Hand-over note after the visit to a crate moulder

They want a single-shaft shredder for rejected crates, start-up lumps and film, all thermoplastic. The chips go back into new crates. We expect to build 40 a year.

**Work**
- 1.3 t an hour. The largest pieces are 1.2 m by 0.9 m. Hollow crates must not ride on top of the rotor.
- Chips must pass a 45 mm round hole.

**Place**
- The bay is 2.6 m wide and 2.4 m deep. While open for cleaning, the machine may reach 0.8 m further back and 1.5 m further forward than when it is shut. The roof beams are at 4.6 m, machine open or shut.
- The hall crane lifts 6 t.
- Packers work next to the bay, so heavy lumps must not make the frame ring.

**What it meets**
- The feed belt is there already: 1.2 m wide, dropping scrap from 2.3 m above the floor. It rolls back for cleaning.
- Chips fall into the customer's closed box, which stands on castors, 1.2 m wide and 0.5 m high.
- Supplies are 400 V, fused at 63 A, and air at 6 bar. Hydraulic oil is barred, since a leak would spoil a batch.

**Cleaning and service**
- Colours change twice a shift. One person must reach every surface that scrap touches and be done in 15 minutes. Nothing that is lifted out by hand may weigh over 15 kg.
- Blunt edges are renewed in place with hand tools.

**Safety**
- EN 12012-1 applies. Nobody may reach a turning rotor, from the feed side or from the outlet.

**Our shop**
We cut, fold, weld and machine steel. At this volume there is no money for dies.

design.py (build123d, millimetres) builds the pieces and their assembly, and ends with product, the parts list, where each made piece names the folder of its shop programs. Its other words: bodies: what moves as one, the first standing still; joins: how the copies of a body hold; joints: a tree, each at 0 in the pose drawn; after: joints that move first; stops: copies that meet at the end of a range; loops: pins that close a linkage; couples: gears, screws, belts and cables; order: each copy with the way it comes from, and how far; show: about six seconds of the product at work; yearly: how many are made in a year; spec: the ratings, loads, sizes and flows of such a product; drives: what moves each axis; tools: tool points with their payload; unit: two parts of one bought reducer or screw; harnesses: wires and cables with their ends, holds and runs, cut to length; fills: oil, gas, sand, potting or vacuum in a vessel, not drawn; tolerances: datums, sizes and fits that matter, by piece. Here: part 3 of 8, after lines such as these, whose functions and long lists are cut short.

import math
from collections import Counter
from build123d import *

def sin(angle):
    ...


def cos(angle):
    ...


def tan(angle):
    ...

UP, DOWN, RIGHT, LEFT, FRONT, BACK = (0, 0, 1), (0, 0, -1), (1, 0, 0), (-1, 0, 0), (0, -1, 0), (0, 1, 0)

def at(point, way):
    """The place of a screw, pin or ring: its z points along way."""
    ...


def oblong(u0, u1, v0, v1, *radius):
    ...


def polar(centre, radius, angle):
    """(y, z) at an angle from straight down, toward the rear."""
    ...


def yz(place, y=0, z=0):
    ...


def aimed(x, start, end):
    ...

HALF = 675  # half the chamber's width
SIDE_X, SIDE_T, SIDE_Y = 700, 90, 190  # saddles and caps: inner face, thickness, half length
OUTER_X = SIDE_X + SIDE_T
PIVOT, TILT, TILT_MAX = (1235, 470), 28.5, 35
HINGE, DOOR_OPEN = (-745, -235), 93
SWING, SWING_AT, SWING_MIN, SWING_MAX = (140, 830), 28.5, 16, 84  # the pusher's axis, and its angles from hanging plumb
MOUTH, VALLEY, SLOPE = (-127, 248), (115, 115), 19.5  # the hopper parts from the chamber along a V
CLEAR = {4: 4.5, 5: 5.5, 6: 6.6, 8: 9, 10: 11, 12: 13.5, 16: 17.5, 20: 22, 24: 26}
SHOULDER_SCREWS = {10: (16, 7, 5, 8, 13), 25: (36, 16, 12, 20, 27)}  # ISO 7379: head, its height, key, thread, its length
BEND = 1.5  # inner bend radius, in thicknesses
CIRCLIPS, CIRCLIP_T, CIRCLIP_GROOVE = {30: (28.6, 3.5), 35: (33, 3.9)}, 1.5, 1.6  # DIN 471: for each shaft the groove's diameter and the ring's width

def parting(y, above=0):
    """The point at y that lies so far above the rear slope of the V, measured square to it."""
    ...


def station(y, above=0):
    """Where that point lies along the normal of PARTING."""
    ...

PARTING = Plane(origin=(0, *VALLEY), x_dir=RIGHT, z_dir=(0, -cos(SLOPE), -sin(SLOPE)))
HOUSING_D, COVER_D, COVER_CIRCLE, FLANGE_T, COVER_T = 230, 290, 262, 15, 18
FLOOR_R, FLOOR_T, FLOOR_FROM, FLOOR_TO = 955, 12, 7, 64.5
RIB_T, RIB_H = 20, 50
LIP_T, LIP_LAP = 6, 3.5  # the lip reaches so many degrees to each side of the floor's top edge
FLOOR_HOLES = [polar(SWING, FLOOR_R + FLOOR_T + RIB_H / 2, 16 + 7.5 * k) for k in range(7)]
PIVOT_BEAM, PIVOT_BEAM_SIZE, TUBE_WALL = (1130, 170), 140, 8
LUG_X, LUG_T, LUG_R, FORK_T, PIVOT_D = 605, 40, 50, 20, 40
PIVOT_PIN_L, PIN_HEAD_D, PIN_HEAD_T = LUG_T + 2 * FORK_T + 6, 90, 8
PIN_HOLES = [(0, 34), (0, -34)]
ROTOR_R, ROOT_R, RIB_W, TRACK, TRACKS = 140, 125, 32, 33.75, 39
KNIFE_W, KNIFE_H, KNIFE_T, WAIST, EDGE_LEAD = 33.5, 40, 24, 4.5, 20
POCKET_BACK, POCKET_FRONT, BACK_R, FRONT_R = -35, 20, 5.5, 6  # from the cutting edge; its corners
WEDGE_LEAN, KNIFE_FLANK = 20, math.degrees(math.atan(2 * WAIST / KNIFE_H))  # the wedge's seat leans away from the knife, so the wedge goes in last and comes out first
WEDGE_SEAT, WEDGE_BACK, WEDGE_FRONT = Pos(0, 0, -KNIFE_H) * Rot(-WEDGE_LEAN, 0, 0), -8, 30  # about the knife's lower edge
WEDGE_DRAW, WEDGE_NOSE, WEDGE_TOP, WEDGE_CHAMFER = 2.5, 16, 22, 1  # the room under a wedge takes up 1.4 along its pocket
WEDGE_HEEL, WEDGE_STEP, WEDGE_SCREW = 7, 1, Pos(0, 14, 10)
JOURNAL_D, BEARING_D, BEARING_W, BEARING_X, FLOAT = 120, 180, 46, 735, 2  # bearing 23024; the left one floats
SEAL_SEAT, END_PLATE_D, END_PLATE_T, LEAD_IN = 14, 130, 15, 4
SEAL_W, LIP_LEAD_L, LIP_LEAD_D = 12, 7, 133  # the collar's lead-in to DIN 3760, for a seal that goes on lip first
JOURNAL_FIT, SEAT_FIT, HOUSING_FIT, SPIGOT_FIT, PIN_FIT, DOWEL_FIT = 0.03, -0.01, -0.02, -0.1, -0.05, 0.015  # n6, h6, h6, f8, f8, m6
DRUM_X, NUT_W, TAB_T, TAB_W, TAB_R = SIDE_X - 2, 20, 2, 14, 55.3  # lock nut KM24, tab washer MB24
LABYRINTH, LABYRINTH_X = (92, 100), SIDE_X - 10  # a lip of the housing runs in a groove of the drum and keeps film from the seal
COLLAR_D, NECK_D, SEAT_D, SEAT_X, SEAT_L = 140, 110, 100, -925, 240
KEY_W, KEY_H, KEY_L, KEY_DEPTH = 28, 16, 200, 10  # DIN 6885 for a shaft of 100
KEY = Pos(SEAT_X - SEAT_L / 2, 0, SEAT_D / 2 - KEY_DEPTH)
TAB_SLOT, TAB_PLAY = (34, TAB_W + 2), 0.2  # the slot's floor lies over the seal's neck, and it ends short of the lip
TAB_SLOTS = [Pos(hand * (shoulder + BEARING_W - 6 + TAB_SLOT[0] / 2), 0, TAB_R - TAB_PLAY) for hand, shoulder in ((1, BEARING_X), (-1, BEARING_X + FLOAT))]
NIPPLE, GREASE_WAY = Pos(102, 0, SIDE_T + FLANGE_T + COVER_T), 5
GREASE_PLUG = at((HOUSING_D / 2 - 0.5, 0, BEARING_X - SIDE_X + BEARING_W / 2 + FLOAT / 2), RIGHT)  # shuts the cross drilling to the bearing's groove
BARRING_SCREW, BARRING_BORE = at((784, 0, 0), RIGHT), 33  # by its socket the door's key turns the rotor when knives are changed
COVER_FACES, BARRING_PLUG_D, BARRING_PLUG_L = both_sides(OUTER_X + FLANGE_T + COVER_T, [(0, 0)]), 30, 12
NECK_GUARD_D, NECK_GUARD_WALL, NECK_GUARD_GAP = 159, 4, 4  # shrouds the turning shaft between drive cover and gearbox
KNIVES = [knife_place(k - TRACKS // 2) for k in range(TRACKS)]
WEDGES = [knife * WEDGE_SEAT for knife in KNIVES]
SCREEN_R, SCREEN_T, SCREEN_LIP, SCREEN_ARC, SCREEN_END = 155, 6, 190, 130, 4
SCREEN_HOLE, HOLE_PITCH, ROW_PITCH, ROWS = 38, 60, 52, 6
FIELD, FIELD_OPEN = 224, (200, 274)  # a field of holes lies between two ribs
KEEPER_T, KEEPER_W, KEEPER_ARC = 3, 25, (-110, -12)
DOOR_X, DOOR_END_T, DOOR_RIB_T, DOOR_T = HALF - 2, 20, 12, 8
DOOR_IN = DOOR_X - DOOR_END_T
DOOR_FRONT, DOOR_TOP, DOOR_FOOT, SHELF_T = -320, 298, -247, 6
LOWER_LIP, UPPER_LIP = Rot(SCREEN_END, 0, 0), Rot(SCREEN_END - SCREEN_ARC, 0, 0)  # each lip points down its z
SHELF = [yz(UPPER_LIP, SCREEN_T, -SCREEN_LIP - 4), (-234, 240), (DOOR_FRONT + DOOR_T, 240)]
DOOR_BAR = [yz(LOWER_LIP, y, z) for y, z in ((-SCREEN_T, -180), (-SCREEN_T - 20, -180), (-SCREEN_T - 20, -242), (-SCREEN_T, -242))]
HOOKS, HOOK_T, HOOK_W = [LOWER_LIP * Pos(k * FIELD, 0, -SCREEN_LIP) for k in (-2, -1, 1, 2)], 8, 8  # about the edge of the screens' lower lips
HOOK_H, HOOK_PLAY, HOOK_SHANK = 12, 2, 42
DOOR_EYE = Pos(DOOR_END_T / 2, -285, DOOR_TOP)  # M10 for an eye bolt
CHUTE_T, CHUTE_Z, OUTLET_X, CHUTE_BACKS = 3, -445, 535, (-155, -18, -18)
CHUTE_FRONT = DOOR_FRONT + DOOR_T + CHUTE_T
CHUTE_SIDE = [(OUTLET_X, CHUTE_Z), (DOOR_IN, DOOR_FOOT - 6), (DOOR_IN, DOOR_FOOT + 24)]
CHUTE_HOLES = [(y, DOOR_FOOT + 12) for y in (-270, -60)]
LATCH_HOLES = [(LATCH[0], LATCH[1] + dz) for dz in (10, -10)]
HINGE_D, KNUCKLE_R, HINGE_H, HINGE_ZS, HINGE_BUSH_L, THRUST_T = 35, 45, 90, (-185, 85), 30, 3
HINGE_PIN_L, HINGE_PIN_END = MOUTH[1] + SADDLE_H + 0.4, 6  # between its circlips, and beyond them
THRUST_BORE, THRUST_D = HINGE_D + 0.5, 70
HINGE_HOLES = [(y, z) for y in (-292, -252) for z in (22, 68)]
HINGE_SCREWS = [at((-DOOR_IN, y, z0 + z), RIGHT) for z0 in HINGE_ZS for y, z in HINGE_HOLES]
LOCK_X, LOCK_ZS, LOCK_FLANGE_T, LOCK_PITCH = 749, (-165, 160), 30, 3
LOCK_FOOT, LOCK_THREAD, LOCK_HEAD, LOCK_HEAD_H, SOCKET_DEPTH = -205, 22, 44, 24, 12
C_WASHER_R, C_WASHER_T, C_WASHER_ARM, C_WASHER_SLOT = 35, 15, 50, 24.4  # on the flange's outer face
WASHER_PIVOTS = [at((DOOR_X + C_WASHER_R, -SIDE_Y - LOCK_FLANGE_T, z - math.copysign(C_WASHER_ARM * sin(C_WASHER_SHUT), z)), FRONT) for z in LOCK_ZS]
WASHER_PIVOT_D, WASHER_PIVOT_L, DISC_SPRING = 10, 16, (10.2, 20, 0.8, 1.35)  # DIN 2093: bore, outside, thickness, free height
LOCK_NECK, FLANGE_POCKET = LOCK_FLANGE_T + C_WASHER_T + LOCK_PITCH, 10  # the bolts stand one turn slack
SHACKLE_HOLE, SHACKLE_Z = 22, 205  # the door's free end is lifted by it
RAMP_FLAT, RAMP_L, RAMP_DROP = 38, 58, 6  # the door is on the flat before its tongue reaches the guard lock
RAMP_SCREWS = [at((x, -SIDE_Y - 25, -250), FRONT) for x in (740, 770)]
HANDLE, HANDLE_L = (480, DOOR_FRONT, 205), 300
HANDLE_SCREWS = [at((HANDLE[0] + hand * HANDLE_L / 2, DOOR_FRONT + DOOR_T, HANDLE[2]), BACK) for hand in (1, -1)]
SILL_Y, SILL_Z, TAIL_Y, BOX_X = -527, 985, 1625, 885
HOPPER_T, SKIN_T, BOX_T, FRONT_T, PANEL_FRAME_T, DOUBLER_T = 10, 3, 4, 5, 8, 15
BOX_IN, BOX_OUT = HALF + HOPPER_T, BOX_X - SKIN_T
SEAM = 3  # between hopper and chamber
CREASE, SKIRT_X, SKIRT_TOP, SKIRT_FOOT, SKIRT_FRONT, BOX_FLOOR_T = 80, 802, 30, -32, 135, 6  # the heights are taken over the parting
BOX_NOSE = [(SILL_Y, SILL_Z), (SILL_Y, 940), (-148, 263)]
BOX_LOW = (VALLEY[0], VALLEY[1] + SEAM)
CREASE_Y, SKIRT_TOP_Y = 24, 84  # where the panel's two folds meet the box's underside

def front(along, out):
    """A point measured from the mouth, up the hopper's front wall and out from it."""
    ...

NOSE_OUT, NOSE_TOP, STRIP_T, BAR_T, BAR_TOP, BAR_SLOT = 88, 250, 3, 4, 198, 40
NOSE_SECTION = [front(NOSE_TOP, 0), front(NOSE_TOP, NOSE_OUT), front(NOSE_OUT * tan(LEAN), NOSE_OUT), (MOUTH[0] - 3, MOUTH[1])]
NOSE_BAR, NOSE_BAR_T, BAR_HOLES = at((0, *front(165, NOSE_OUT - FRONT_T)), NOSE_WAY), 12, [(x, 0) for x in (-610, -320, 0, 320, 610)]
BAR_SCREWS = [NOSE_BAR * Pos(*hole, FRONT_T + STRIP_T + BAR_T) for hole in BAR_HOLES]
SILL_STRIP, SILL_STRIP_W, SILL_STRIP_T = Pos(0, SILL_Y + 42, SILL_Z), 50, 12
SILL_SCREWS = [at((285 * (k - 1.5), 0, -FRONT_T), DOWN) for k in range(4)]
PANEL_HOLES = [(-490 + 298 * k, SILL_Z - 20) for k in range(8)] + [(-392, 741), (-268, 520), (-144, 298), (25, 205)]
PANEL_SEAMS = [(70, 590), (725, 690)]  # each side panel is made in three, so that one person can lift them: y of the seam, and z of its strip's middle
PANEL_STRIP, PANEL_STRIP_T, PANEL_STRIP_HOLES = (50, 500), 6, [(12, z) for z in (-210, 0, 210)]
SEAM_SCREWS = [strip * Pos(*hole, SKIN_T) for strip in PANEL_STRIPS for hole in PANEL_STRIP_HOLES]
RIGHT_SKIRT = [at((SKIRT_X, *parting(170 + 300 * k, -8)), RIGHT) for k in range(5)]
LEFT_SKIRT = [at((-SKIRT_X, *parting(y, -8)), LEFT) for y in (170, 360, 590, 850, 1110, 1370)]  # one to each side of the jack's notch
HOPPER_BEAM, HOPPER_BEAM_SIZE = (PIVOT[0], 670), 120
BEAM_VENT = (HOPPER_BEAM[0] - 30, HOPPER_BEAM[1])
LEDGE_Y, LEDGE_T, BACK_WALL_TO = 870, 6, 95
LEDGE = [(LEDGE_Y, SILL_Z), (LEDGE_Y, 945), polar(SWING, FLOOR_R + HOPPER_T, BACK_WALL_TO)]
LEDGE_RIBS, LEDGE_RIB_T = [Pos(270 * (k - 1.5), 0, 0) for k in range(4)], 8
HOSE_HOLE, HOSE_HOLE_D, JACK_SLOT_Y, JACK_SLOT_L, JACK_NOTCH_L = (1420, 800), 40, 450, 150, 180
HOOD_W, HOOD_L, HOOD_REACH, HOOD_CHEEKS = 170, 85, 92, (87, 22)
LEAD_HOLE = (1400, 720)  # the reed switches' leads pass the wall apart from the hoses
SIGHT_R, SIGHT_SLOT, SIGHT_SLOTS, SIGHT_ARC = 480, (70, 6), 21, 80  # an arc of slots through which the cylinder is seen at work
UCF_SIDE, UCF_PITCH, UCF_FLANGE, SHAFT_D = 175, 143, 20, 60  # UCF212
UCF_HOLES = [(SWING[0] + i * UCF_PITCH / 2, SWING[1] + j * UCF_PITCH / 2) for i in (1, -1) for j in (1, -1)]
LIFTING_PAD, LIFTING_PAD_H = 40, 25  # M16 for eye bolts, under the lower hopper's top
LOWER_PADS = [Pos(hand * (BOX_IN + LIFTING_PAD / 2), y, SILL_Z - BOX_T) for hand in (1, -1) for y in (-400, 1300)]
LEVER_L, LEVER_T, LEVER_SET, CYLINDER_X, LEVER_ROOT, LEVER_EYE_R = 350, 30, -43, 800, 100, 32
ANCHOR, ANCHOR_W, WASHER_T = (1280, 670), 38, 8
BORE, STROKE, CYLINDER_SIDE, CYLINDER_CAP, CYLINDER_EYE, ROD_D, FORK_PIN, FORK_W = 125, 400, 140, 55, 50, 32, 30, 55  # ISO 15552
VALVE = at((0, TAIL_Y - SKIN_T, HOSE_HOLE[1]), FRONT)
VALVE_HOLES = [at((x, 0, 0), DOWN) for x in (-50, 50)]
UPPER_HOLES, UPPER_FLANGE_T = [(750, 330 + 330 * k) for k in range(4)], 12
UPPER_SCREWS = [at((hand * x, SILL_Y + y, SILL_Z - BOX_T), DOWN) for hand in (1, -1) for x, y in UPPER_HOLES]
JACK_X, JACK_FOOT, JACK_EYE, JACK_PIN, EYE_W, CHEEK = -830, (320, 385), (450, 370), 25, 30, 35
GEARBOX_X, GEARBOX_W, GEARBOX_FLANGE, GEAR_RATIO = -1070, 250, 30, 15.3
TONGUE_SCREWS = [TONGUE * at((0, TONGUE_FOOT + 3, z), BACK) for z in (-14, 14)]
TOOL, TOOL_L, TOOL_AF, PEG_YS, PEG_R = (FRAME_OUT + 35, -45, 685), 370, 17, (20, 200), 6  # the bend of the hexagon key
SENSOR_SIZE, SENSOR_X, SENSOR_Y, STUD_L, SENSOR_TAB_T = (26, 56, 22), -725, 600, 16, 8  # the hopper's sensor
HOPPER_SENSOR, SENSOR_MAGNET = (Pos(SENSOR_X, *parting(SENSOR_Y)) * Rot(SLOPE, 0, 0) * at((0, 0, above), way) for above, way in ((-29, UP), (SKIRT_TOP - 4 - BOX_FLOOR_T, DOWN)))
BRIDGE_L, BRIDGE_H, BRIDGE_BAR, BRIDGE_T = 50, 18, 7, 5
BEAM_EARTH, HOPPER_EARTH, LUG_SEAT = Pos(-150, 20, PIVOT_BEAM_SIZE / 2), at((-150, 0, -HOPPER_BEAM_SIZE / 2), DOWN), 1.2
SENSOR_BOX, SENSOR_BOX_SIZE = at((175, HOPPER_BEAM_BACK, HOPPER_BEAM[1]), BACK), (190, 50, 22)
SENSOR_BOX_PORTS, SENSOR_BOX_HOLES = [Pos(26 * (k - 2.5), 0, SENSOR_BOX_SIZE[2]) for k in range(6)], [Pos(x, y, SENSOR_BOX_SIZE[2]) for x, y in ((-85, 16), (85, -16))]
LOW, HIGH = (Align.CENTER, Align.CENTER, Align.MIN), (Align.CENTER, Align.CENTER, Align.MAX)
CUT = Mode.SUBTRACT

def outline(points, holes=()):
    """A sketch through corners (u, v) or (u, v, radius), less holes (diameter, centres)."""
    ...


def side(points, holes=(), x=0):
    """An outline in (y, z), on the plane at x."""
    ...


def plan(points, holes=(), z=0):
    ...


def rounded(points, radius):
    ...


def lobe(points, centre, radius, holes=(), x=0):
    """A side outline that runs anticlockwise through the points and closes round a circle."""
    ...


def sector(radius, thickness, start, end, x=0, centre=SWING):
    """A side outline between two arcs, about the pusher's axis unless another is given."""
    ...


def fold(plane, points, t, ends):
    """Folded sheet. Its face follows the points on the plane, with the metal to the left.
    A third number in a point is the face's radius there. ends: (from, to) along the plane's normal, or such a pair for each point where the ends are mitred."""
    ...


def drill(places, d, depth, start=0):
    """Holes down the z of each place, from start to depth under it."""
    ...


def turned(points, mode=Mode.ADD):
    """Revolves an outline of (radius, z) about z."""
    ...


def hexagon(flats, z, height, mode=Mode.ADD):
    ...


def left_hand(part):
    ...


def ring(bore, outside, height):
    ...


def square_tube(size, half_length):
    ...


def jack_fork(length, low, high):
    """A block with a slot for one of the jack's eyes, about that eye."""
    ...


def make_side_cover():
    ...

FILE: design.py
def make_left_side_cover():  # its window lets the hopper's sensor look out
    with BuildPart() as part:
        add(left_hand(make_side_cover()))
        with BuildSketch(Plane(HOPPER_SENSOR)):
            RectangleRounded(SENSOR_SIZE[0] + 2, SENSOR_SIZE[1] + 2, 5)
        extrude(amount=2 * SENSOR_SIZE[2], mode=CUT)
    return part.part


def make_floor():
    with BuildPart() as part:
        extrude(sector(FLOOR_R, FLOOR_T, FLOOR_FROM, FLOOR_TO), HALF, both=True)
    return part.part


def make_floor_rib():
    with BuildPart() as part:
        extrude(sector(FLOOR_R + FLOOR_T, RIB_H, 13, FLOOR_TO - 0.5), RIB_T)
        drill([at((RIB_T, *hole), RIGHT) for hole in FLOOR_HOLES], 12, RIB_T)
    return part.part


def make_floor_lip():  # laps behind the hopper's back wall, so that no chips leave by the seam
    with BuildPart() as part:
        extrude(sector(FLOOR_R + FLOOR_T, LIP_T, FLOOR_TO - LIP_LAP, FLOOR_TO + LIP_LAP), HALF - RIB_T - 1, both=True)
    return part.part


def make_pivot_beam():
    with BuildPart() as part:
        add(square_tube(PIVOT_BEAM_SIZE, HALF))
        drill([BEAM_EARTH], 8, TUBE_WALL)
    return part.part


def make_tie_bridge():
    leg, span = BRIDGE_L / 2, BRIDGE_L / 2 - BRIDGE_BAR - 3
    half = [(leg, BRIDGE_H, 5), (leg, 0), (span, 0), (span, BRIDGE_H - BRIDGE_BAR, 3)]
    with BuildPart() as part:
        extrude(Plane.XZ * outline([(hand * x, *rest) for hand in (1, -1) for x, *rest in half[::hand]]), BRIDGE_T / 2, both=True)
    return part.part


def make_sensor_tab():  # about the sensor's seat
    root = -SIDE_X - SENSOR_X
    with BuildPart() as part:
        extrude(plan([(root, -25), (root, 25), (-18, 25, 6), (-18, -25, 6)], [(CLEAR[12], [(0, 0)])]), -SENSOR_TAB_T)
    return part.part


def make_pivot_lug():  # about the pivot
    y, z = PIVOT_BEAM[0] - PIVOT[0], PIVOT_BEAM[1] + PIVOT_BEAM_SIZE / 2 - PIVOT[1]
    with BuildPart() as part:
        extrude(lobe([(y - 54, z), (y + 54, z)], (0, 0), LUG_R, [(PIVOT_D + 4, [(0, 0)])]), LUG_T)
    return part.part


def make_bush(bore, length):  # ISO 3547
    return ring(bore, bore + 4, length)


def make_pivot_pin():
    r = (PIVOT_D + PIN_FIT) / 2
    with BuildPart() as part:
        turned([(0, PIN_HEAD_T), (PIN_HEAD_D / 2, PIN_HEAD_T), (PIN_HEAD_D / 2, 0), (r, 0), (r, 3 - PIVOT_PIN_L), (r - 1, -PIVOT_PIN_L), (0, -PIVOT_PIN_L)])
        drill([Pos(*hole, PIN_HEAD_T) for hole in PIN_HOLES], CLEAR[8], PIN_HEAD_T)
    return part.part


# ---- Rotor
def rotor_end(shoulder):
    """(x, radius) from the drum's last groove outward: end disc, collar for the seal, journal, relief and thread M120 x 2."""
    collar, journal, thread, nut = COLLAR_D / 2, (JOURNAL_D + JOURNAL_FIT) / 2, JOURNAL_D / 2, shoulder + BEARING_W + TAB_T
    return [(HALF + 1, ROOT_R), (HALF + 1, ROTOR_R), (DRUM_X, ROTOR_R), (DRUM_X, collar, 3), (shoulder - LIP_LEAD_L, collar), (shoulder, LIP_LEAD_D / 2), (shoulder, journal, 1.5),
            (nut - 9, journal), (nut - 7, thread - 1.5), (nut - TAB_T - 1.5, thread - 1.5), (nut - TAB_T, thread), (nut + NUT_W, thread), (nut + NUT_W + 1.5, thread - 1.5)]


def rotor_profile():
    """(x, radius) from the drive's end to the right one."""
    ribs = [(k * TRACK + hand * RIB_W / 2, r) for k in range(-(TRACKS // 2), TRACKS // 2 + 1, 2) for hand, r in ((-1, ROOT_R), (-1, ROTOR_R), (1, ROTOR_R), (1, ROOT_R))]
    left, seat, tip = [(-x, *rest) for x, *rest in rotor_end(BEARING_X + FLOAT)[::-1]], (SEAT_D + SEAT_FIT) / 2, SEAT_X - SEAT_L + 3
    drive = [(tip, seat - 2), (tip + LEAD_IN, seat), (SEAT_X, seat), (SEAT_X, NECK_D / 2 - 1.5), (SEAT_X + LEAD_IN, NECK_D / 2), (left[0][0], NECK_D / 2)]
    return drive + left + ribs + rotor_end(BEARING_X)


def rotor_pockets():
    """The floor and the corners of each knife's pocket, then of each wedge's seat."""
    half = KNIFE_W / 2 + 0.1
    kinds = ([knife * Pos(0, 0, -KNIFE_H) for knife in KNIVES], POCKET_BACK, POCKET_FRONT), (WEDGES, WEDGE_BACK, WEDGE_FRONT)
    return [[(floor, [(-half, back, BACK_R), (half, back, BACK_R), (half, ahead, FRONT_R), (-half, ahead, FRONT_R)]) for floor in floors] for floors, back, ahead in kinds]


def make_rotor():
    profile = rotor_profile()
    tip, end = profile[0][0], profile[-1][0]
    with BuildPart() as part:
        revolve(outline([(tip, 0), *profile, (end, 0)]), Axis.X)
        for hand in (1, -1):
            revolve(outline(oblong(hand * (LABYRINTH_X - 2), hand * SIDE_X, LABYRINTH[0] - 1, LABYRINTH[1] + 1)), Axis.X, mode=CUT)
        for pockets in rotor_pockets():
            extrude([(floor * plan(corners)).face() for floor, corners in pockets], KNIFE_H, mode=CUT)
        drill([wedge * WEDGE_SCREW for wedge in WEDGES], 12, 40)
        with BuildSketch(Plane(KEY)):
            SlotOverall(KEY_L, KEY_W)
        extrude(amount=KEY_H, mode=CUT)
        with BuildSketch(*[Plane(place) for place in TAB_SLOTS]):
            SlotOverall(*TAB_SLOT)
        extrude(amount=KEY_H, mode=CUT)
        drill([at((tip, 0, 0), LEFT)], 24, 55)  # the threads in both ends also take lifting eyes
        drill([BARRING_SCREW], 20, 38)
        drill([BARRING_SCREW], BARRING_BORE, 0, BARRING_SCREW.position.X - end)
    return part.part


def make_rotor_knife():  # an hourglass with four edges, about the edge at work
    waist = -KNIFE_H / 2
    with BuildPart() as part:
        extrude(side([(0, 0), (-KNIFE_T, 0), (WAIST - KNIFE_T, waist, 10), (-KNIFE_T, -KNIFE_H), (0, -KNIFE_H), (-WAIST, waist, 10)]), KNIFE_W / 2, both=True)
    return part.part


def make_backing_block():
    with BuildPart() as part:
        extrude(side([(-KNIFE_T, -KNIFE_H), (WAIST - KNIFE_T, -KNIFE_H / 2, 15), (0.2 * WAIST - KNIFE_T, -0.1 * KNIFE_H), (POCKET_BACK, -0.1 * KNIFE_H), (POCKET_BACK, -KNIFE_H)]), KNIFE_W / 2, both=True)
        fillet(part.edges().filter_by(Axis.Z).group_by(Axis.Y)[0], BACK_R + 0.5)
    return part.part


def make_wedge():  # draws the knife's lower flank down and back; its slope is too steep to stick, so it comes loose with its screw
    slope, sole, heel = tan(WEDGE_LEAN + KNIFE_FLANK), WEDGE_DRAW + WEDGE_STEP, WEDGE_FRONT - WEDGE_HEEL
    nose = [(-slope * WEDGE_NOSE, WEDGE_TOP), (-slope * WEDGE_NOSE, WEDGE_NOSE), (-slope * sole, sole)]
    with BuildPart() as part:
        extrude(side([*nose, (heel, sole), (heel, WEDGE_DRAW), (WEDGE_FRONT, WEDGE_DRAW), (WEDGE_FRONT, WEDGE_TOP)]), KNIFE_W / 2, both=True)
        fillet(part.edges().filter_by(Axis.Z).group_by(Axis.Y)[-1], FRONT_R + 0.5)
        extrude(side([(WEDGE_FRONT, WEDGE_TOP), (WEDGE_FRONT - WEDGE_CHAMFER, WEDGE_TOP), (WEDGE_FRONT, WEDGE_TOP - WEDGE_CHAMFER)]), KNIFE_W / 2, both=True, mode=CUT)
        drill([WEDGE_SCREW], CLEAR[12], 10)
        drill([WEDGE_SCREW], 20, 0, -15)
    return part.part


def housing_profile():
    """(radius, z) of its outside and of its bore: seats for bearing 23024 and a DIN 3760 seal 140 x 170 x 12."""
    seat, top, r, bore, tip = BEARING_X - SIDE_X, SIDE_T + FLANGE_T, (HOUSING_D + HOUSING_FIT) / 2, COLLAR_D / 2 + 1, LABYRINTH_X - SIDE_X
    outside = [(LABYRINTH[1], tip), (LABYRINTH[1], 2), (r - 1, 2), (r, 3), (r, SIDE_T), (COVER_D / 2, SIDE_T), (COVER_D / 2, top)]
    inside = [(LABYRINTH[0], tip), (LABYRINTH[0], 2), (bore, 2), (bore, seat - SEAL_SEAT), (85, seat - SEAL_SEAT), (85, seat - 1.5), (85.5, seat),
              (BEARING_D / 2, seat), (BEARING_D / 2, top - 2), (BEARING_D / 2 + 1, top)]
    return outside, inside


def make_bearing_housing():
    outside, inside = housing_profile()
    with BuildPart() as part:
        turned(outside + inside[::-1])
        with PolarLocations(COVER_CIRCLE / 2, 6, 30):
            Hole(CLEAR[12] / 2)
        drill([NIPPLE], GREASE_WAY + 1, NIPPLE.position.Z - GREASE_PLUG.position.Z + GREASE_WAY)
        with Locations((NIPPLE.position.X, 0, GREASE_PLUG.position.Z - GREASE_WAY)):
            Cone(0, (GREASE_WAY + 1) / 2, 1.8, align=HIGH, mode=CUT)
        drill([GREASE_PLUG], GREASE_WAY, 30)
        drill([GREASE_PLUG], 6, 8, -1)
    return part.part


def cover_profile(play):
    """(radius, z) of its outside and of its recess. The spigot stops short of the bearing by the play; the recess leaves the rotor room to grow."""
    nose, face, spigot = BEARING_X - SIDE_X + BEARING_W + play, SIDE_T + FLANGE_T, (BEARING_D + SPIGOT_FIT) / 2
    outside = [(spigot - 0.5, nose), (spigot, nose + 1.5), (spigot, face), (COVER_D / 2, face), (COVER_D / 2, face + COVER_T - 1), (COVER_D / 2 - 1, face + COVER_T)]
    floor = face + 2 + play / 4
    return outside, [(84, nose), (84, floor), (0, floor)]


def bearing_cover(play):
    outside, inside = cover_profile(play)
    with BuildPart() as part:
        turned([*outside, (0, outside[-1][1]), *inside[::-1]])
        with PolarLocations(COVER_CIRCLE / 2, 6, 30):
            Hole(CLEAR[12] / 2)
        drill([NIPPLE], 10, COVER_T)
    return part.part


def make_bearing_cover():
    with BuildPart() as part:
        add(bearing_cover(0))
        Hole(BARRING_PLUG_D / 2)  # lets the key through to the barring screw
    return part.part


def make_barring_plug():  # DIN 906, without the taper of its thread
    with BuildPart() as part:
        Cylinder(BARRING_PLUG_D / 2, BARRING_PLUG_L, align=HIGH)
        hexagon(TOOL_AF, -7, 7, CUT)
    return part.part


def seal_bore():
    """(radius, z) through the drive cover: room for the rotor's thread to float into, and the seat of a DIN 3760 seal 110 x 130 x 12."""
    top = SIDE_T + FLANGE_T + COVER_T
    return [(JOURNAL_D / 2 + 1.5, top - COVER_T), (JOURNAL_D / 2 + 1.5, top - 12), (65, top - 12), (65, top - 1.5), (65.5, top)]


def make_drive_cover():
    bore = seal_bore()
    with BuildPart() as part:
        add(bearing_cover(2 * FLOAT))
        turned([(0, bore[0][1]), *bore, (0, bore[-1][1])], CUT)
    return part.part


def make_neck_flange():  # under the drive cover's screws
    with BuildPart() as part:
        turned(oblong(NECK_GUARD_D / 2 - NECK_GUARD_WALL, COVER_D / 2, 0, SKIN_T))
        with PolarLocations(COVER_CIRCLE / 2, 6, 30):
            Hole(CLEAR[12] / 2)
        drill([Pos(NIPPLE.position.X, 0, SKIN_T)], 22, SKIN_T)
    return part.part


def make_neck_guard():
    return ring(NECK_GUARD_D - 2 * NECK_GUARD_WALL, NECK_GUARD_D, COVER_FACES[1].position.X - GEARBOX_X - GEARBOX_W / 2 - SKIN_T - NECK_GUARD_GAP)


def make_bearing_outer_ring():  # with a grease groove and three holes
    with BuildPart() as part:
        Cylinder(BEARING_D / 2, BEARING_W, align=LOW)
        chamfer(part.edges().filter_by(GeomType.CIRCLE), 2)
        with Locations((0, 0, BEARING_W / 2)):
            Sphere(84.8, mode=CUT)
        turned(oblong(BEARING_D / 2 - 1.5, BEARING_D / 2, BEARING_W / 2 - 3, BEARING_W / 2 + 3), CUT)
        drill([Rot(0, 0, turn) * at((BEARING_D / 2, 0, BEARING_W / 2), RIGHT) for turn in (60, 180, 300)], 3, 8)
    return part.part


def make_bearing_inner_ring():  # with its two rows of rollers as one barrel
    r = JOURNAL_D / 2
    with BuildPart() as part:
        with Locations((0, 0, BEARING_W / 2)):
            Sphere(84.7)
            Cylinder(BEARING_D / 2, BEARING_W - 8, mode=Mode.INTERSECT)
            Cylinder(69, BEARING_W)
        turned([(0, 0), (r + 2, 0), (r, 2), (r, BEARING_W - 2), (r + 2, BEARING_W), (0, BEARING_W)], CUT)
    return part.part


def make_shaft_seal(bore, outside):
    r, rim = bore / 2, outside / 2
    with BuildPart() as part:
        turned([(r + 2.5, 0), (rim, 0), (rim, SEAL_W), (rim - 3, SEAL_W), (rim - 3, 3), (r + 4, 3), (r + 4, 11), (r + 2.5, 11), (r, 9), (r, 8)])
    return part.part


def make_lock_nut():  # KM24
    with BuildPart() as part:
        turned([(JOURNAL_D / 2, 0), (69, 0), (77.5, 5), (77.5, NUT_W), (JOURNAL_D / 2, NUT_W)])
        with PolarLocations(77.5, 4):
            Box(10, 12, 2 * NUT_W, mode=CUT)
    return part.part


def make_tab_washer():  # MB24: its tongue lies in the rotor's slot, and one tab is bent into the nut
    with BuildPart() as part:
        with BuildSketch():
            Circle(69)
            with PolarLocations(74, 18, 90 + 360 / 19, 360 * 18 / 19):
                Rectangle(15, 11)
            Circle(JOURNAL_D / 2 + 0.1, mode=CUT)
            add(outline(oblong(-TAB_W / 2, TAB_W / 2, TAB_R, 65)))
        extrude(amount=TAB_T)
        extrude(side([(65, 0), (75.5, 0, 2.5), (75.5, 12), (75.5 - TAB_T, 12), (75.5 - TAB_T, TAB_T, 0.5), (65, TAB_T)]), 5.5, both=True)
    return part.part


def make_grease_nipple():
    with BuildPart() as part:
        turned([(0, -5.5), (5, -5.5), (5, 0), (2.5, 4), (2.5, 7), (3.25, 8.5), (2, 11), (0, 11)])
        hexagon(11, 0, 3)
    return part.part


def make_rotor_key():
    with BuildPart() as part:
        with BuildSketch():
            SlotOverall(KEY_L, KEY_W)
        extrude(amount=KEY_H)
    return part.part


def end_plate_profile():
    """(radius, z). The spigot centres it in the gearbox's hollow shaft, and stops short of the rotor's end."""
    spigot, rim = SEAT_D / 2 - 0.1, END_PLATE_D / 2
    return [(spigot - 0.5, -2.5), (spigot, -2), (spigot, 0), (rim, 0), (rim, END_PLATE_T - 1), (rim - 1, END_PLATE_T)]


def make_rotor_end_plate():
    outside, hole = end_plate_profile(), CLEAR[24] / 2
    with BuildPart() as part:
        turned([(hole, outside[0][1]), *outside, (hole, END_PLATE_T)])
    return part.part


# ---- Door
def make_door_plate():
    with BuildPart() as part:
        fold(Plane.YZ, [(-274, DOOR_TOP), (DOOR_FRONT, DOOR_TOP), (DOOR_FRONT, DOOR_FOOT)], DOOR_T, (-DOOR_IN, DOOR_IN))
        drill(HANDLE_SCREWS, CLEAR[8], DOOR_T)
    return part.part


def make_door_shelf():
    with BuildPart() as part:
        fold(Plane.YZ, SHELF, SHELF_T, (-DOOR_IN, DOOR_IN))
    return part.part


def cradle(corners, holes=()):
    """A side outline from the screen's upper lip round to its lower one, hollowed to carry the screen."""
    seat = SCREEN_R + SCREEN_T
    upper = [yz(UPPER_LIP, SCREEN_T + 14, 4 - seat), yz(UPPER_LIP, SCREEN_T, -seat - 12)]
    return side([(0, 0), *upper, *corners, DOOR_BAR[1], yz(LOWER_LIP, -SCREEN_T - 20, -150)], [(2 * seat, [(0, 0)]), *holes])


def make_door_end():
    holes = [(CLEAR[16], [yz(screw) for screw in HINGE_SCREWS]), (8, CHUTE_HOLES), (5, LATCH_HOLES)]
    with BuildPart() as part:
        extrude(cradle([SHELF[0], (-232, 240), (-270, DOOR_TOP), (DOOR_FRONT, DOOR_TOP, 20), (DOOR_FRONT, DOOR_FOOT), (DOOR_BAR[2][0], DOOR_FOOT), DOOR_BAR[2]], holes), DOOR_END_T)
        drill([DOOR_EYE], 10, 23)
    return part.part


def make_screen_keeper():  # stands over the door end's hollow, and keeps the screens from walking off their ribs
    with BuildPart() as part:
        extrude(sector(SCREEN_R + 1, KEEPER_W, *KEEPER_ARC, centre=(0, 0)), KEEPER_T)
    return part.part


def make_door_rib():
    inside = DOOR_FRONT + DOOR_T
    with BuildPart() as part:
        extrude(cradle([yz(UPPER_LIP, SCREEN_T, 2 - SCREEN_LIP), (-190, 70), (inside, 70), (inside, -150), (-60, -218), yz(LOWER_LIP, -SCREEN_T - 20, -218)]), DOOR_RIB_T / 2, both=True)
    return part.part


def make_door_bar():
    with BuildPart() as part:
        extrude(side(DOOR_BAR), DOOR_X, both=True)
    return part.part


def make_screen_hook():  # keeps a screen in the open door until it is tipped forward and lifted
    back = HOOK_PLAY + HOOK_W
    throat = [(HOOK_PLAY + 2, HOOK_H), (HOOK_PLAY, HOOK_H - 4), (HOOK_PLAY, -HOOK_PLAY, 1.5), (-SCREEN_T, -HOOK_PLAY)]
    with BuildPart() as part:
        extrude(side([*throat, (-SCREEN_T, -HOOK_SHANK), (HOOK_PLAY, -HOOK_SHANK), (back, -HOOK_SHANK / 2), (back, HOOK_H, 2)]), HOOK_T / 2, both=True)
    return part.part


def make_lock_flange():
    low, high, edge, waist, top = *LOCK_ZS, OUTER_X - 3, OUTER_X - 14, 230
    notch = [(SIDE_X + 4, top), (SIDE_X + 4, 175, 12), (DOOR_X, 175)]  # clears the crossbeam
    corners = [(DOOR_X, DOOR_FOOT), (712, LOCK_FOOT, 30), (edge, LOCK_FOOT, 6), (edge, low + 35), (waist, low + 50, 12), (waist, high - 50, 12), (edge, high - 35), (edge, top, 6), *notch]
    face = Plane.XZ.offset(SIDE_Y)
    with BuildPart() as part:
        extrude(face * outline(corners, [(LOCK_HEAD + 4, [(LOCK_X, z) for z in LOCK_ZS]), (SHACKLE_HOLE, [(LOCK_X, SHACKLE_Z)])]), LOCK_FLANGE_T)
        for z in (-92, 18):
            extrude(face * outline(oblong(DOOR_X + 10, 755, z, z + 96, 8)), FLANGE_POCKET, mode=CUT)
        drill(TONGUE_SCREWS, 4, 14)
        drill(WASHER_PIVOTS, 8, LOCK_FLANGE_T)
    return part.part


def make_lock_bolt():  # its head passes the door's eye; tightened on the swing washer with 150 N m, it clamps with 25 kN
    top = LOCK_NECK + LOCK_HEAD_H
    with BuildPart() as part:
        turned([(0, -LOCK_THREAD), (10, -LOCK_THREAD), (12, 2 - LOCK_THREAD), (12, LOCK_NECK), (LOCK_HEAD / 2, LOCK_NECK), (LOCK_HEAD / 2, top), (0, top)])
        chamfer(part.edges().filter_by(GeomType.CIRCLE).sort_by(Axis.Z)[-1], 2)
        with BuildSketch(Plane.XY.offset(top)):
            RegularPolygon(TOOL_AF / 2 + 0.1, 6, major_radius=False)
        extrude(amount=-SOCKET_DEPTH, mode=CUT)
        drill([Pos(0, 0, top)], TOOL_AF + 0.5, SOCKET_DEPTH + 3)  # room for the broach's chips
    return part.part


def make_swing_washer():  # about its pivot; it swings in under the lock bolt's head
    boss, mouth = 16, 28
    flank = math.degrees(math.asin((C_WASHER_R - boss) / C_WASHER_ARM))
    with BuildPart() as part:
        with BuildSketch() as sketch:
            add(outline([(x - r * sin(flank), hand * r * cos(flank)) for hand in (1, -1) for x, r in [(0, boss), (C_WASHER_ARM, C_WASHER_R)][::hand]]))
            Circle(boss)
            with Locations((C_WASHER_ARM, 0)):
                Circle(C_WASHER_R)
            with BuildLine(mode=Mode.PRIVATE):
                way_in = CenterArc((0, 0), C_WASHER_ARM, 0, -90)
            SlotArc(way_in, C_WASHER_SLOT, mode=CUT)
            fillet(sketch.vertices().sort_by_distance((C_WASHER_ARM, -2 * mouth, 0))[0], 3)
            Circle(WASHER_PIVOT_D / 2, mode=CUT)
        extrude(amount=C_WASHER_T / 2, both=True)
    return part.part

def make_washer_pivot():  # ISO 7379, about its shoulder's end
    (head, height, key, stud, stud_length), r, top = SHOULDER_SCREWS[WASHER_PIVOT_D], WASHER_PIVOT_D / 2, WASHER_PIVOT_L
    relief, neck_d, neck_l = 2, 6.25, 2.8
    with BuildPart() as part:
        turned([(0, top + height), (head / 2, top + height), (head / 2, top), (0.94 * r, top), (0.94 * r, top - relief), (r, top - relief), (r, 0.06 * r), (0.94 * r, 0),
                (neck_d / 2, 0), (neck_d / 2, -neck_l), (stud / 2, -neck_l), (stud / 2, -stud_length), (0, -stud_length)])
        chamfer(part.edges().group_by(Axis.Z)[-1], 0.04 * head)
        chamfer(part.edges().group_by(Axis.Z)[0], 0.75)
        with BuildSketch(Plane.XY.offset(top + height)):
            RegularPolygon(key / 2, 6, major_radius=False)
        extrude(amount=-0.6 * height, mode=CUT)
    return part.part


def make_washer_spring():  # at its free height: its pivot squeezes it by 0.35, so that the swing washer stays where it is put
    bore, outside, t, height = DISC_SPRING
    with BuildPart() as part:
        turned([(outside / 2, 0), (outside / 2, t), (bore / 2, height), (bore / 2, height - t)])
    return part.part


def make_door_ramp():  # lifts the door's free end into line; its holes let it be set to the hung door
    top, nose = LOCK_FOOT - 0.1, -SIDE_Y - RAMP_L
    with BuildPart() as part:
        extrude(side([(-SIDE_Y, top), (-SIDE_Y - RAMP_FLAT, top), (nose, LOCK_FOOT - RAMP_DROP), (nose, -285), (-SIDE_Y, -285)], x=724), 62)
        drill(RAMP_SCREWS, CLEAR[10], 25)
        drill(RAMP_SCREWS, 18, 0, -RAMP_L)
    return part.part


def make_hinge_block():  # about the pin; its heel meets the side when the door is fully open
    reach = -DOOR_X - HINGE[0]
    heel = [(u * cos(DOOR_OPEN) - v * sin(DOOR_OPEN), u * sin(DOOR_OPEN) + v * cos(DOOR_OPEN)) for u, v in ((0, 40), (-22, KNUCKLE_R), (-KNUCKLE_R, KNUCKLE_R))]
    with BuildPart() as part:
        extrude(plan([(0, 0), *heel, (30, -80), (reach, -80), (reach, 5), (30, 20)]), HINGE_H)
        Cylinder(41, HINGE_H, align=LOW)
        Hole(HINGE_D / 2 + 2)
        drill([at((reach, y - HINGE[1], z), RIGHT) for y, z in HINGE_HOLES], 16, 32)
    return part.part


def make_hinge_pin():  # from its upper circlip's seat
    with BuildPart() as part:
        turned(oblong(0, (HINGE_D + PIN_FIT) / 2, -HINGE_PIN_L - HINGE_PIN_END, HINGE_PIN_END))
        chamfer(part.edges().filter_by(GeomType.CIRCLE), 1.5)
        for z in (0, -HINGE_PIN_L - CIRCLIP_GROOVE):
            turned(oblong(CIRCLIPS[HINGE_D][0] / 2, HINGE_D, z, z + CIRCLIP_GROOVE), CUT)
    return part.part


def make_thrust_washer():
    return ring(THRUST_BORE, THRUST_D, THRUST_T)


def screen_holes():
    """Each hole's place about the rotor's axis, and its shape in the flat. Rows of three and four take turns, and holes end at the edges of their field."""
    found = []
    for field in (-1, 0, 1):
        for k in range(ROWS):
            row, count = ROW_PITCH * (k - (ROWS - 1) / 2), 3 + (k + field) % 2
            for dx in (HOLE_PITCH * (n - (count - 1) / 2) for n in range(count)):
                with BuildSketch() as flat:
                    Circle(SCREEN_HOLE / 2)
                    with Locations((-dx, -row)):
                        Rectangle(*FIELD_OPEN, mode=Mode.INTERSECT)
                found.append((Rot(math.degrees(row / (SCREEN_R + SCREEN_T / 2)), 0, 0) * Pos(field * FIELD + dx, 0, 0), flat.face()))
    return found


def fanned(face):
    """A hole of the flat, fanned out as the screen is rolled."""
    spread = math.tan(SCREEN_HOLE / (2 * SCREEN_R + SCREEN_T)) / (SCREEN_HOLE / 2)
    fans = [(r, Matrix([[1, 0, 0, 0], [0, r * spread, 0, 0], [0, 0, 1, 0], [0, 0, 0, 1]])) for r in (SCREEN_R - 6, SCREEN_R + SCREEN_T + 2)]
    return Solid.make_loft([Pos(0, 0, -r) * face.wire().transform_geometry(fan) for r, fan in fans], True)


def screen_plate():  # a short flat lies between the rolled part and each lip
    half, flat = SCREEN_ARC / 2, 7.5
    lips = [[polar((0, 0), r, hand * half) for r in (SCREEN_R / cos(flat), SCREEN_LIP)][::hand] for hand in (-1, 1)]
    with BuildPart() as part:
        fold(Plane.YZ, [*lips[0], (0, -SCREEN_R / cos(half - flat), SCREEN_R), *lips[1]][::-1], SCREEN_T, (-1.5 * FIELD, 1.5 * FIELD))
    return part.part


def make_screen():  # about the rotor's axis, its middle straight down
    with BuildPart() as part:
        add(screen_plate())
        add([place * fanned(face) for place, face in screen_holes()], mode=CUT)
    return part.part


def make_chute_front():
    with BuildPart() as part:
        extrude(Plane.XZ.offset(-CHUTE_FRONT) * outline([(hand * x, z) for hand in (1, -1) for x, z in CHUTE_SIDE[::hand]]), CHUTE_T)
    return part.part


def make_chute_back():
    with BuildPart() as part:
        fold(Plane.YZ, [(y, z) for y, (_, z) in zip(CHUTE_BACKS, CHUTE_SIDE)][::-1], CHUTE_T, [(-x, x) for x, _ in CHUTE_SIDE[::-1]])
    return part.part


def make_chute_side():
    with BuildPart() as part:
        fold(Plane.XZ, CHUTE_SIDE, CHUTE_T, [(-y, -CHUTE_FRONT) for y in CHUTE_BACKS])
        drill([at((DOOR_IN, *hole), RIGHT) for hole in CHUTE_HOLES], CLEAR[8], CHUTE_T)
    return part.part


def make_left_chute_side():
    return left_hand(make_chute_side())


def make_latch():  # hooks the granule box or conveyor hood under the chute; on the open door it hangs idle
    with BuildPart() as part:
        extrude(plan(oblong(-14, 14, -25, 20, 3), [(CLEAR[5], [(0, 10), (0, -10)])]), 2)
        extrude(side([(-18, 0), (-18, 16, 4), (-42, 16, 10), (-62, 7), (-62, 0)]), 11, both=True)
        with Locations((0, -72, 5)):
            Torus(13, 2.5)
    return part.part


def make_handle():
    with BuildPart() as part:
        with BuildLine(Plane.XZ):
            FilletPolyline((-HANDLE_L / 2, 0), (-HANDLE_L / 2, 60), (HANDLE_L / 2, 60), (HANDLE_L / 2, 0), radius=25)
        with BuildSketch():
            with Locations((-HANDLE_L / 2, 0)):
                Circle(10)
        sweep()
        drill([Pos(hand * HANDLE_L / 2, 0, 0) for hand in (1, -1)], 8, 0, -16)
    return part.part


# ---- Lower hopper
def make_hopper_wall():
    bend = (BEND + 1) * BOX_T
    tail = [(*parting(TAIL_Y - 30, SEAM), 6), parting(TAIL_Y - 30, SKIRT_FOOT), parting(TAIL_Y, SKIRT_FOOT)]
    with BuildPart() as part:
        extrude(side([*rounded(BOX_NOSE, bend), (*BOX_LOW, 12), *tail, (TAIL_Y, SILL_Z, bend)],
                     [(SHAFT_D + 2, [SWING]), (16, UCF_HOLES), (HOSE_HOLE_D, [HOSE_HOLE, LEAD_HOLE]), (DOUBLER_T, [BEAM_VENT])]), HOPPER_T)
    return part.part


def make_doubler():  # ties bearing, jack and cylinder together
    tail = [(ANCHOR[0] + 45, ANCHOR[1] + z, 30) for z in (-45, 55)]
    with BuildPart() as part:
        extrude(side([(40, 930, 20), (40, 720, 40), (400, 315, 30), (510, 315, 30), *tail, (260, 930, 60)], [(SHAFT_D + 2, [SWING]), (16, UCF_HOLES), (DOUBLER_T, [BEAM_VENT])]), DOUBLER_T)
        extrude(side([(300, 820, 30), (250, 660, 30), (440, 460, 30), (560, 450, 60), (1120, 660, 20)]), DOUBLER_T, mode=CUT)
    return part.part


def make_box_rim():
    full = (BOX_IN, BOX_OUT)
    under = Plane(aimed(0, BOX_NOSE[2], BOX_LOW) * Rot(90, 0, 0))  # on the rim's underside; y runs down it
    run = math.dist(BOX_NOSE[2], BOX_LOW) / (BOX_LOW[0] - BOX_NOSE[2][0])
    crease, skirt = ((y - BOX_NOSE[2][0]) * run - 8 for y in (CREASE_Y, SKIRT_TOP_Y))
    inner = SKIRT_X - SKIN_T - 1
    with BuildPart() as part:
        fold(Plane.YZ, [parting(TAIL_Y, SKIRT_FOOT), (TAIL_Y, SILL_Z), *BOX_NOSE, BOX_LOW], BOX_T, full)
        extrude(under * outline([(BOX_OUT, crease), (inner, skirt), (inner, 400), (BOX_OUT, 400)]), 10, both=True, mode=CUT)
        extrude(Plane.XZ.offset(-TAIL_Y) * outline([(BOX_OUT, parting(TAIL_Y, CREASE + 5)[1]), (inner, parting(TAIL_Y, SKIRT_TOP + 4)[1]), (inner, 0), (BOX_OUT, 0)]), BOX_T, mode=CUT)
        drill(UPPER_SCREWS[:len(UPPER_HOLES)], CLEAR[10], BOX_T)
        drill(LOWER_PADS[:2], CLEAR[16], 0, -BOX_T)
    return part.part


def make_left_box_rim():
    return left_hand(make_box_rim())


def box_floor():
    x, top = SKIRT_X - SKIN_T, SKIRT_TOP - 4
    with BuildPart() as part:
        ends = [(station(TAIL_Y - BOX_T - BOX_FLOOR_T * sin(SLOPE), h), station(y, h)) for y, h in ((SKIRT_FRONT + 5, SKIRT_FOOT), (105, top), (105, top))]
        fold(PARTING, [(x, SKIRT_FOOT), (x, top), (BOX_IN, top)], BOX_FLOOR_T, ends)
    return part.part


def make_box_floor():
    with BuildPart() as part:
        add(box_floor())
        drill(RIGHT_SKIRT, 6, 10)
    return part.part


def make_left_box_floor():
    with BuildPart() as part:
        add(left_hand(box_floor()))
        drill(LEFT_SKIRT, 6, 10)
        drill([SENSOR_MAGNET], CLEAR[8], BOX_FLOOR_T)
    return part.part


def make_lifting_pad():
    with BuildPart() as part:
        Box(LIFTING_PAD, LIFTING_PAD, LIFTING_PAD_H, align=HIGH)
        Hole(8)
    return part.part


def make_panel_frame():  # a tapped strip inside the box's rim
    with BuildPart() as part:
        with BuildSketch(Plane.YZ):
            add(outline([(TAIL_Y, SILL_Z, 12), *rounded(BOX_NOSE, 12), BOX_LOW, (TAIL_Y, 0)]))
            offset(amount=-BOX_T)
            add(outline([(TAIL_Y, 945), (-478, 945, 8), (-118, 300, 20), (60, 215), parting(60, CREASE + 8), parting(0, CREASE + 8), (0, 0), (TAIL_Y, 0)]), mode=CUT)
            with Locations(*PANEL_HOLES):
                Circle(4, mode=CUT)
        extrude(amount=PANEL_FRAME_T)
    return part.part


def side_panel():
    rows = [(SKIRT_X, SKIRT_FOOT, SKIRT_FRONT), (SKIRT_X, SKIRT_TOP, SKIRT_TOP_Y), (BOX_X, CREASE, CREASE_Y), (BOX_X, CREASE + 10, CREASE_Y)]
    with BuildPart() as part:
        fold(PARTING, [(x, h) for x, h, _ in rows], SKIN_T, [(station(TAIL_Y, h), station(y, h)) for _, h, y in rows])
        extrude(side([(TAIL_Y, SILL_Z, 10), *rounded(BOX_NOSE, 10), parting(CREASE_Y - 6, CREASE + 6), parting(TAIL_Y, CREASE + 6)], [(CLEAR[8], PANEL_HOLES)], BOX_OUT), SKIN_T)
    return part.part


def right_panel():
    with BuildPart() as part:
        add(side_panel())
        drill(RIGHT_SKIRT + SEAM_SCREWS[:6], CLEAR[6], SKIN_T)
    return part.part


def left_panel():  # the jack passes through its chamfer; the slot runs out through the skirt, so the panel draws off sideways past the rod
    crease, slope = Vector(SKIRT_X, SKIRT_TOP), Vector(BOX_X - SKIRT_X, CREASE - SKIRT_TOP).normalized()
    far, square = crease + slope * 78, Vector(-slope.Y, slope.X) * 10
    window = [(SKIRT_X - 10, SKIRT_FOOT), (SKIRT_X + 10, SKIRT_FOOT), *[tuple(far + square * hand)[:2] for hand in (-1, 1)], (SKIRT_X - 10, SKIRT_TOP + 6)]
    across = PARTING.offset(station(JACK_SLOT_Y, (CREASE + SKIRT_TOP) / 2))
    with BuildPart() as panel:
        add(side_panel())
        extrude(across * outline(window), JACK_SLOT_L / 2, both=True, mode=CUT)
        extrude(across * outline(oblong(SKIRT_X - 10, SKIRT_X + 10, SKIRT_FOOT, 0)), JACK_NOTCH_L / 2, both=True, mode=CUT)
        with BuildSketch(Plane.YZ.offset(BOX_OUT)):
            with Locations(SWING):
                with PolarLocations(SIGHT_R, SIGHT_SLOTS, -90, SIGHT_ARC, endpoint=True):
                    SlotOverall(*SIGHT_SLOT)
        extrude(amount=SKIN_T, mode=CUT)
    with BuildPart() as part:
        add(left_hand(panel.part))
        drill(LEFT_SKIRT + SEAM_SCREWS[6:], CLEAR[6], SKIN_T)
    return part.part


def panel_third(panel, k):
    """The front, middle or rear piece of a side panel; the seams are 1 wide."""
    edges = [SILL_Y - 10, *[y for y, _ in PANEL_SEAMS], TAIL_Y + 10]
    with BuildPart() as part:
        add(panel)
        extrude(side(oblong(edges[k] + 0.5, edges[k + 1] - 0.5, 0, SILL_Z + 10), x=-BOX_X - 10), 2 * BOX_X + 20, mode=Mode.INTERSECT)
    return part.part


def make_front_panel():
    return panel_third(right_panel(), 0)


def make_left_front_panel():
    return panel_third(left_panel(), 0)


def make_side_panel():  # the middle piece
    return panel_third(right_panel(), 1)


def make_left_side_panel():
    return panel_third(left_panel(), 1)


def make_rear_panel():
    return panel_third(right_panel(), 2)


def make_left_rear_panel():
    return panel_third(left_panel(), 2)


def make_panel_strip():  # behind the edge of a front or rear panel, and tapped for the middle one's screws
    width, length = PANEL_STRIP
    with BuildPart() as part:
        extrude(plan(oblong(-width / 2, width / 2, -length / 2, length / 2), [(6, PANEL_STRIP_HOLES)]), -PANEL_STRIP_T)
    return part.part


def make_jack_hood():  # keeps hands from the slot in which the jack swings
    half, (root, tip) = HOOD_W / 2, (cheek - HOOD_REACH for cheek in HOOD_CHEEKS)
    with BuildPart() as part:
        fold(Plane.XY, [(root, half), (-HOOD_REACH, half), (-HOOD_REACH, -half), (root, -half)], SKIN_T, (0, HOOD_L))
        extrude(Plane.XZ * outline([(root, 10), (root, HOOD_L), (tip, HOOD_L)]), half, both=True, mode=CUT)
    return part.part


def make_front_wall():
    with BuildPart() as part:
        fold(Plane.YZ, [front(1, -FRONT_T), front(490, -FRONT_T), (-432, SILL_Z), (SILL_Y, SILL_Z), (SILL_Y, SILL_Z - 32)], FRONT_T, (-HALF, HALF))
        drill([SILL_STRIP * screw for screw in SILL_SCREWS], CLEAR[8], FRONT_T)
    return part.part


def make_sill_strip():  # takes the wear of the scrap that is pushed over the sill
    with BuildPart() as part:
        Box(2 * HALF - 4, SILL_STRIP_W, SILL_STRIP_T, align=LOW)
        drill(SILL_SCREWS, 8, FRONT_T + SILL_STRIP_T)
    return part.part


def make_nose_beam():
    with BuildPart() as part:
        fold(Plane.YZ, NOSE_SECTION, FRONT_T, (FRONT_T - HALF, HALF - FRONT_T))
        drill(BAR_SCREWS, CLEAR[10], 15)
    return part.part


def make_nose_bar():  # inside the nose beam, tapped for the seal bar's screws
    with BuildPart() as part:
        Box(2 * HALF - 70, 40, NOSE_BAR_T, align=HIGH)
        with Locations(*BAR_HOLES):
            Hole(5)
    return part.part


def make_nose_cap():
    with BuildPart() as part:
        extrude(side([NOSE_SECTION[0], *rounded(NOSE_SECTION[1:3], (BEND + 1) * FRONT_T), MOUTH]), FRONT_T)
    return part.part


def make_seal_strip():  # a dust skirt: it hangs free over the door's shelf, and is not squeezed
    with BuildPart() as part:
        fold(Plane.YZ, [front(50, NOSE_OUT), front(BAR_TOP, NOSE_OUT)], STRIP_T, (FRONT_T - HALF, HALF - FRONT_T))
        drill(BAR_SCREWS, CLEAR[10], 10)
    return part.part


def make_seal_bar():  # the shut door reaches over its flange; open slots set its height
    out = NOSE_OUT + STRIP_T
    with BuildPart() as part:
        fold(Plane.YZ, [front(97, out + 45), front(97, out), front(BAR_TOP, out)], BAR_T, (3 - DOOR_IN, DOOR_IN - 3))
        with BuildSketch(*[Plane(screw * Pos(0, BAR_SLOT / 2 - 5, 0)) for screw in BAR_SCREWS]):
            SlotCenterToCenter(BAR_SLOT, CLEAR[10], rotation=90)
        extrude(amount=-BAR_T, mode=CUT)
    return part.part


def make_back_wall():
    with BuildPart() as part:
        extrude(sector(FLOOR_R, HOPPER_T, FLOOR_TO + 0.2, BACK_WALL_TO), HALF, both=True)
        for x in (HALF - SEAM, -HALF):  # its foot dips between the chamber's walls
            extrude(sector(FLOOR_R - 1, HOPPER_T + 2, FLOOR_TO, FLOOR_TO + 1.6, x), SEAM, mode=CUT)
    return part.part


def make_ledge():  # roofs the pusher when it is drawn back; on its ribs it bears the pusher's whole pull on a lump that is caught under it
    with BuildPart() as part:
        fold(Plane.YZ, LEDGE, LEDGE_T, (-HALF, HALF))
    return part.part


def make_ledge_rib():  # ties the ledge to the back wall and the hopper's beam
    seat, deck, sole = aimed(0, *LEDGE[1:]), SILL_Z - SKIN_T - 1, HOPPER_BEAM[1] + HOPPER_BEAM_SIZE / 2
    nose, heel = (yz(seat, -LEDGE_T, run) for run in (22, math.dist(*LEDGE[1:]) + 12))
    wall = [(heel[0], heel[1] - 20), *[polar(SWING, FLOOR_R + HOPPER_T / 2, angle) for angle in (BACK_WALL_TO - 1.5, 86)]]  # a notch clears the ledge's seam
    with BuildPart() as part:
        extrude(side([(nose[0], deck), nose, (*heel, 5), *wall, (HOPPER_BEAM[0] - 50, sole), (HOPPER_BEAM[0] + 35, sole), (HOPPER_BEAM[0] - 60, deck)]), LEDGE_RIB_T / 2, both=True)
        add(make_back_wall(), mode=CUT)
    return part.part


def make_rear_deck():
    with BuildPart() as part:
        fold(Plane.YZ, [parting(TAIL_Y, SKIRT_FOOT), (TAIL_Y, SILL_Z), (LEDGE_Y + LEDGE_T, SILL_Z)], SKIN_T, (-HALF, HALF))
        drill([VALVE * hole for hole in VALVE_HOLES], CLEAR[6], 0, -SKIN_T)
    return part.part


def make_hopper_beam():
    with BuildPart() as part:
        add(square_tube(HOPPER_BEAM_SIZE, HALF))
        drill([HOPPER_EARTH], 8, TUBE_WALL)
        drill([Pos(0, *HOPPER_BEAM).inverse() * SENSOR_BOX * hole for hole in SENSOR_BOX_HOLES], 4, SENSOR_BOX_SIZE[2] + TUBE_WALL)
    return part.part


def make_hopper_lug():  # about the pivot
    z = HOPPER_BEAM[1] - HOPPER_BEAM_SIZE / 2 - PIVOT[1]
    with BuildPart() as part:
        extrude(lobe([(44, z), (-44, z)], (0, 0), LUG_R, [(PIVOT_D, [(0, 0)]), (8, PIN_HOLES)]), FORK_T)
    return part.part


def make_jack_bracket():
    return jack_fork(CHEEK - JACK_X - SIDE_X, -30, 60)


def anchor_profile():
    """(radius, z) from the free end of a cylinder's anchor pin to its foot."""
    shoulder, end = (CYLINDER_X - SIDE_X + hand * ANCHOR_W / 2 for hand in (-1, 1))
    r = (FORK_PIN + PIN_FIT) / 2
    return [(r - 1, end), (r, end - 2), (r, shoulder), (20, shoulder), (35, shoulder - 25), (35, 0)]
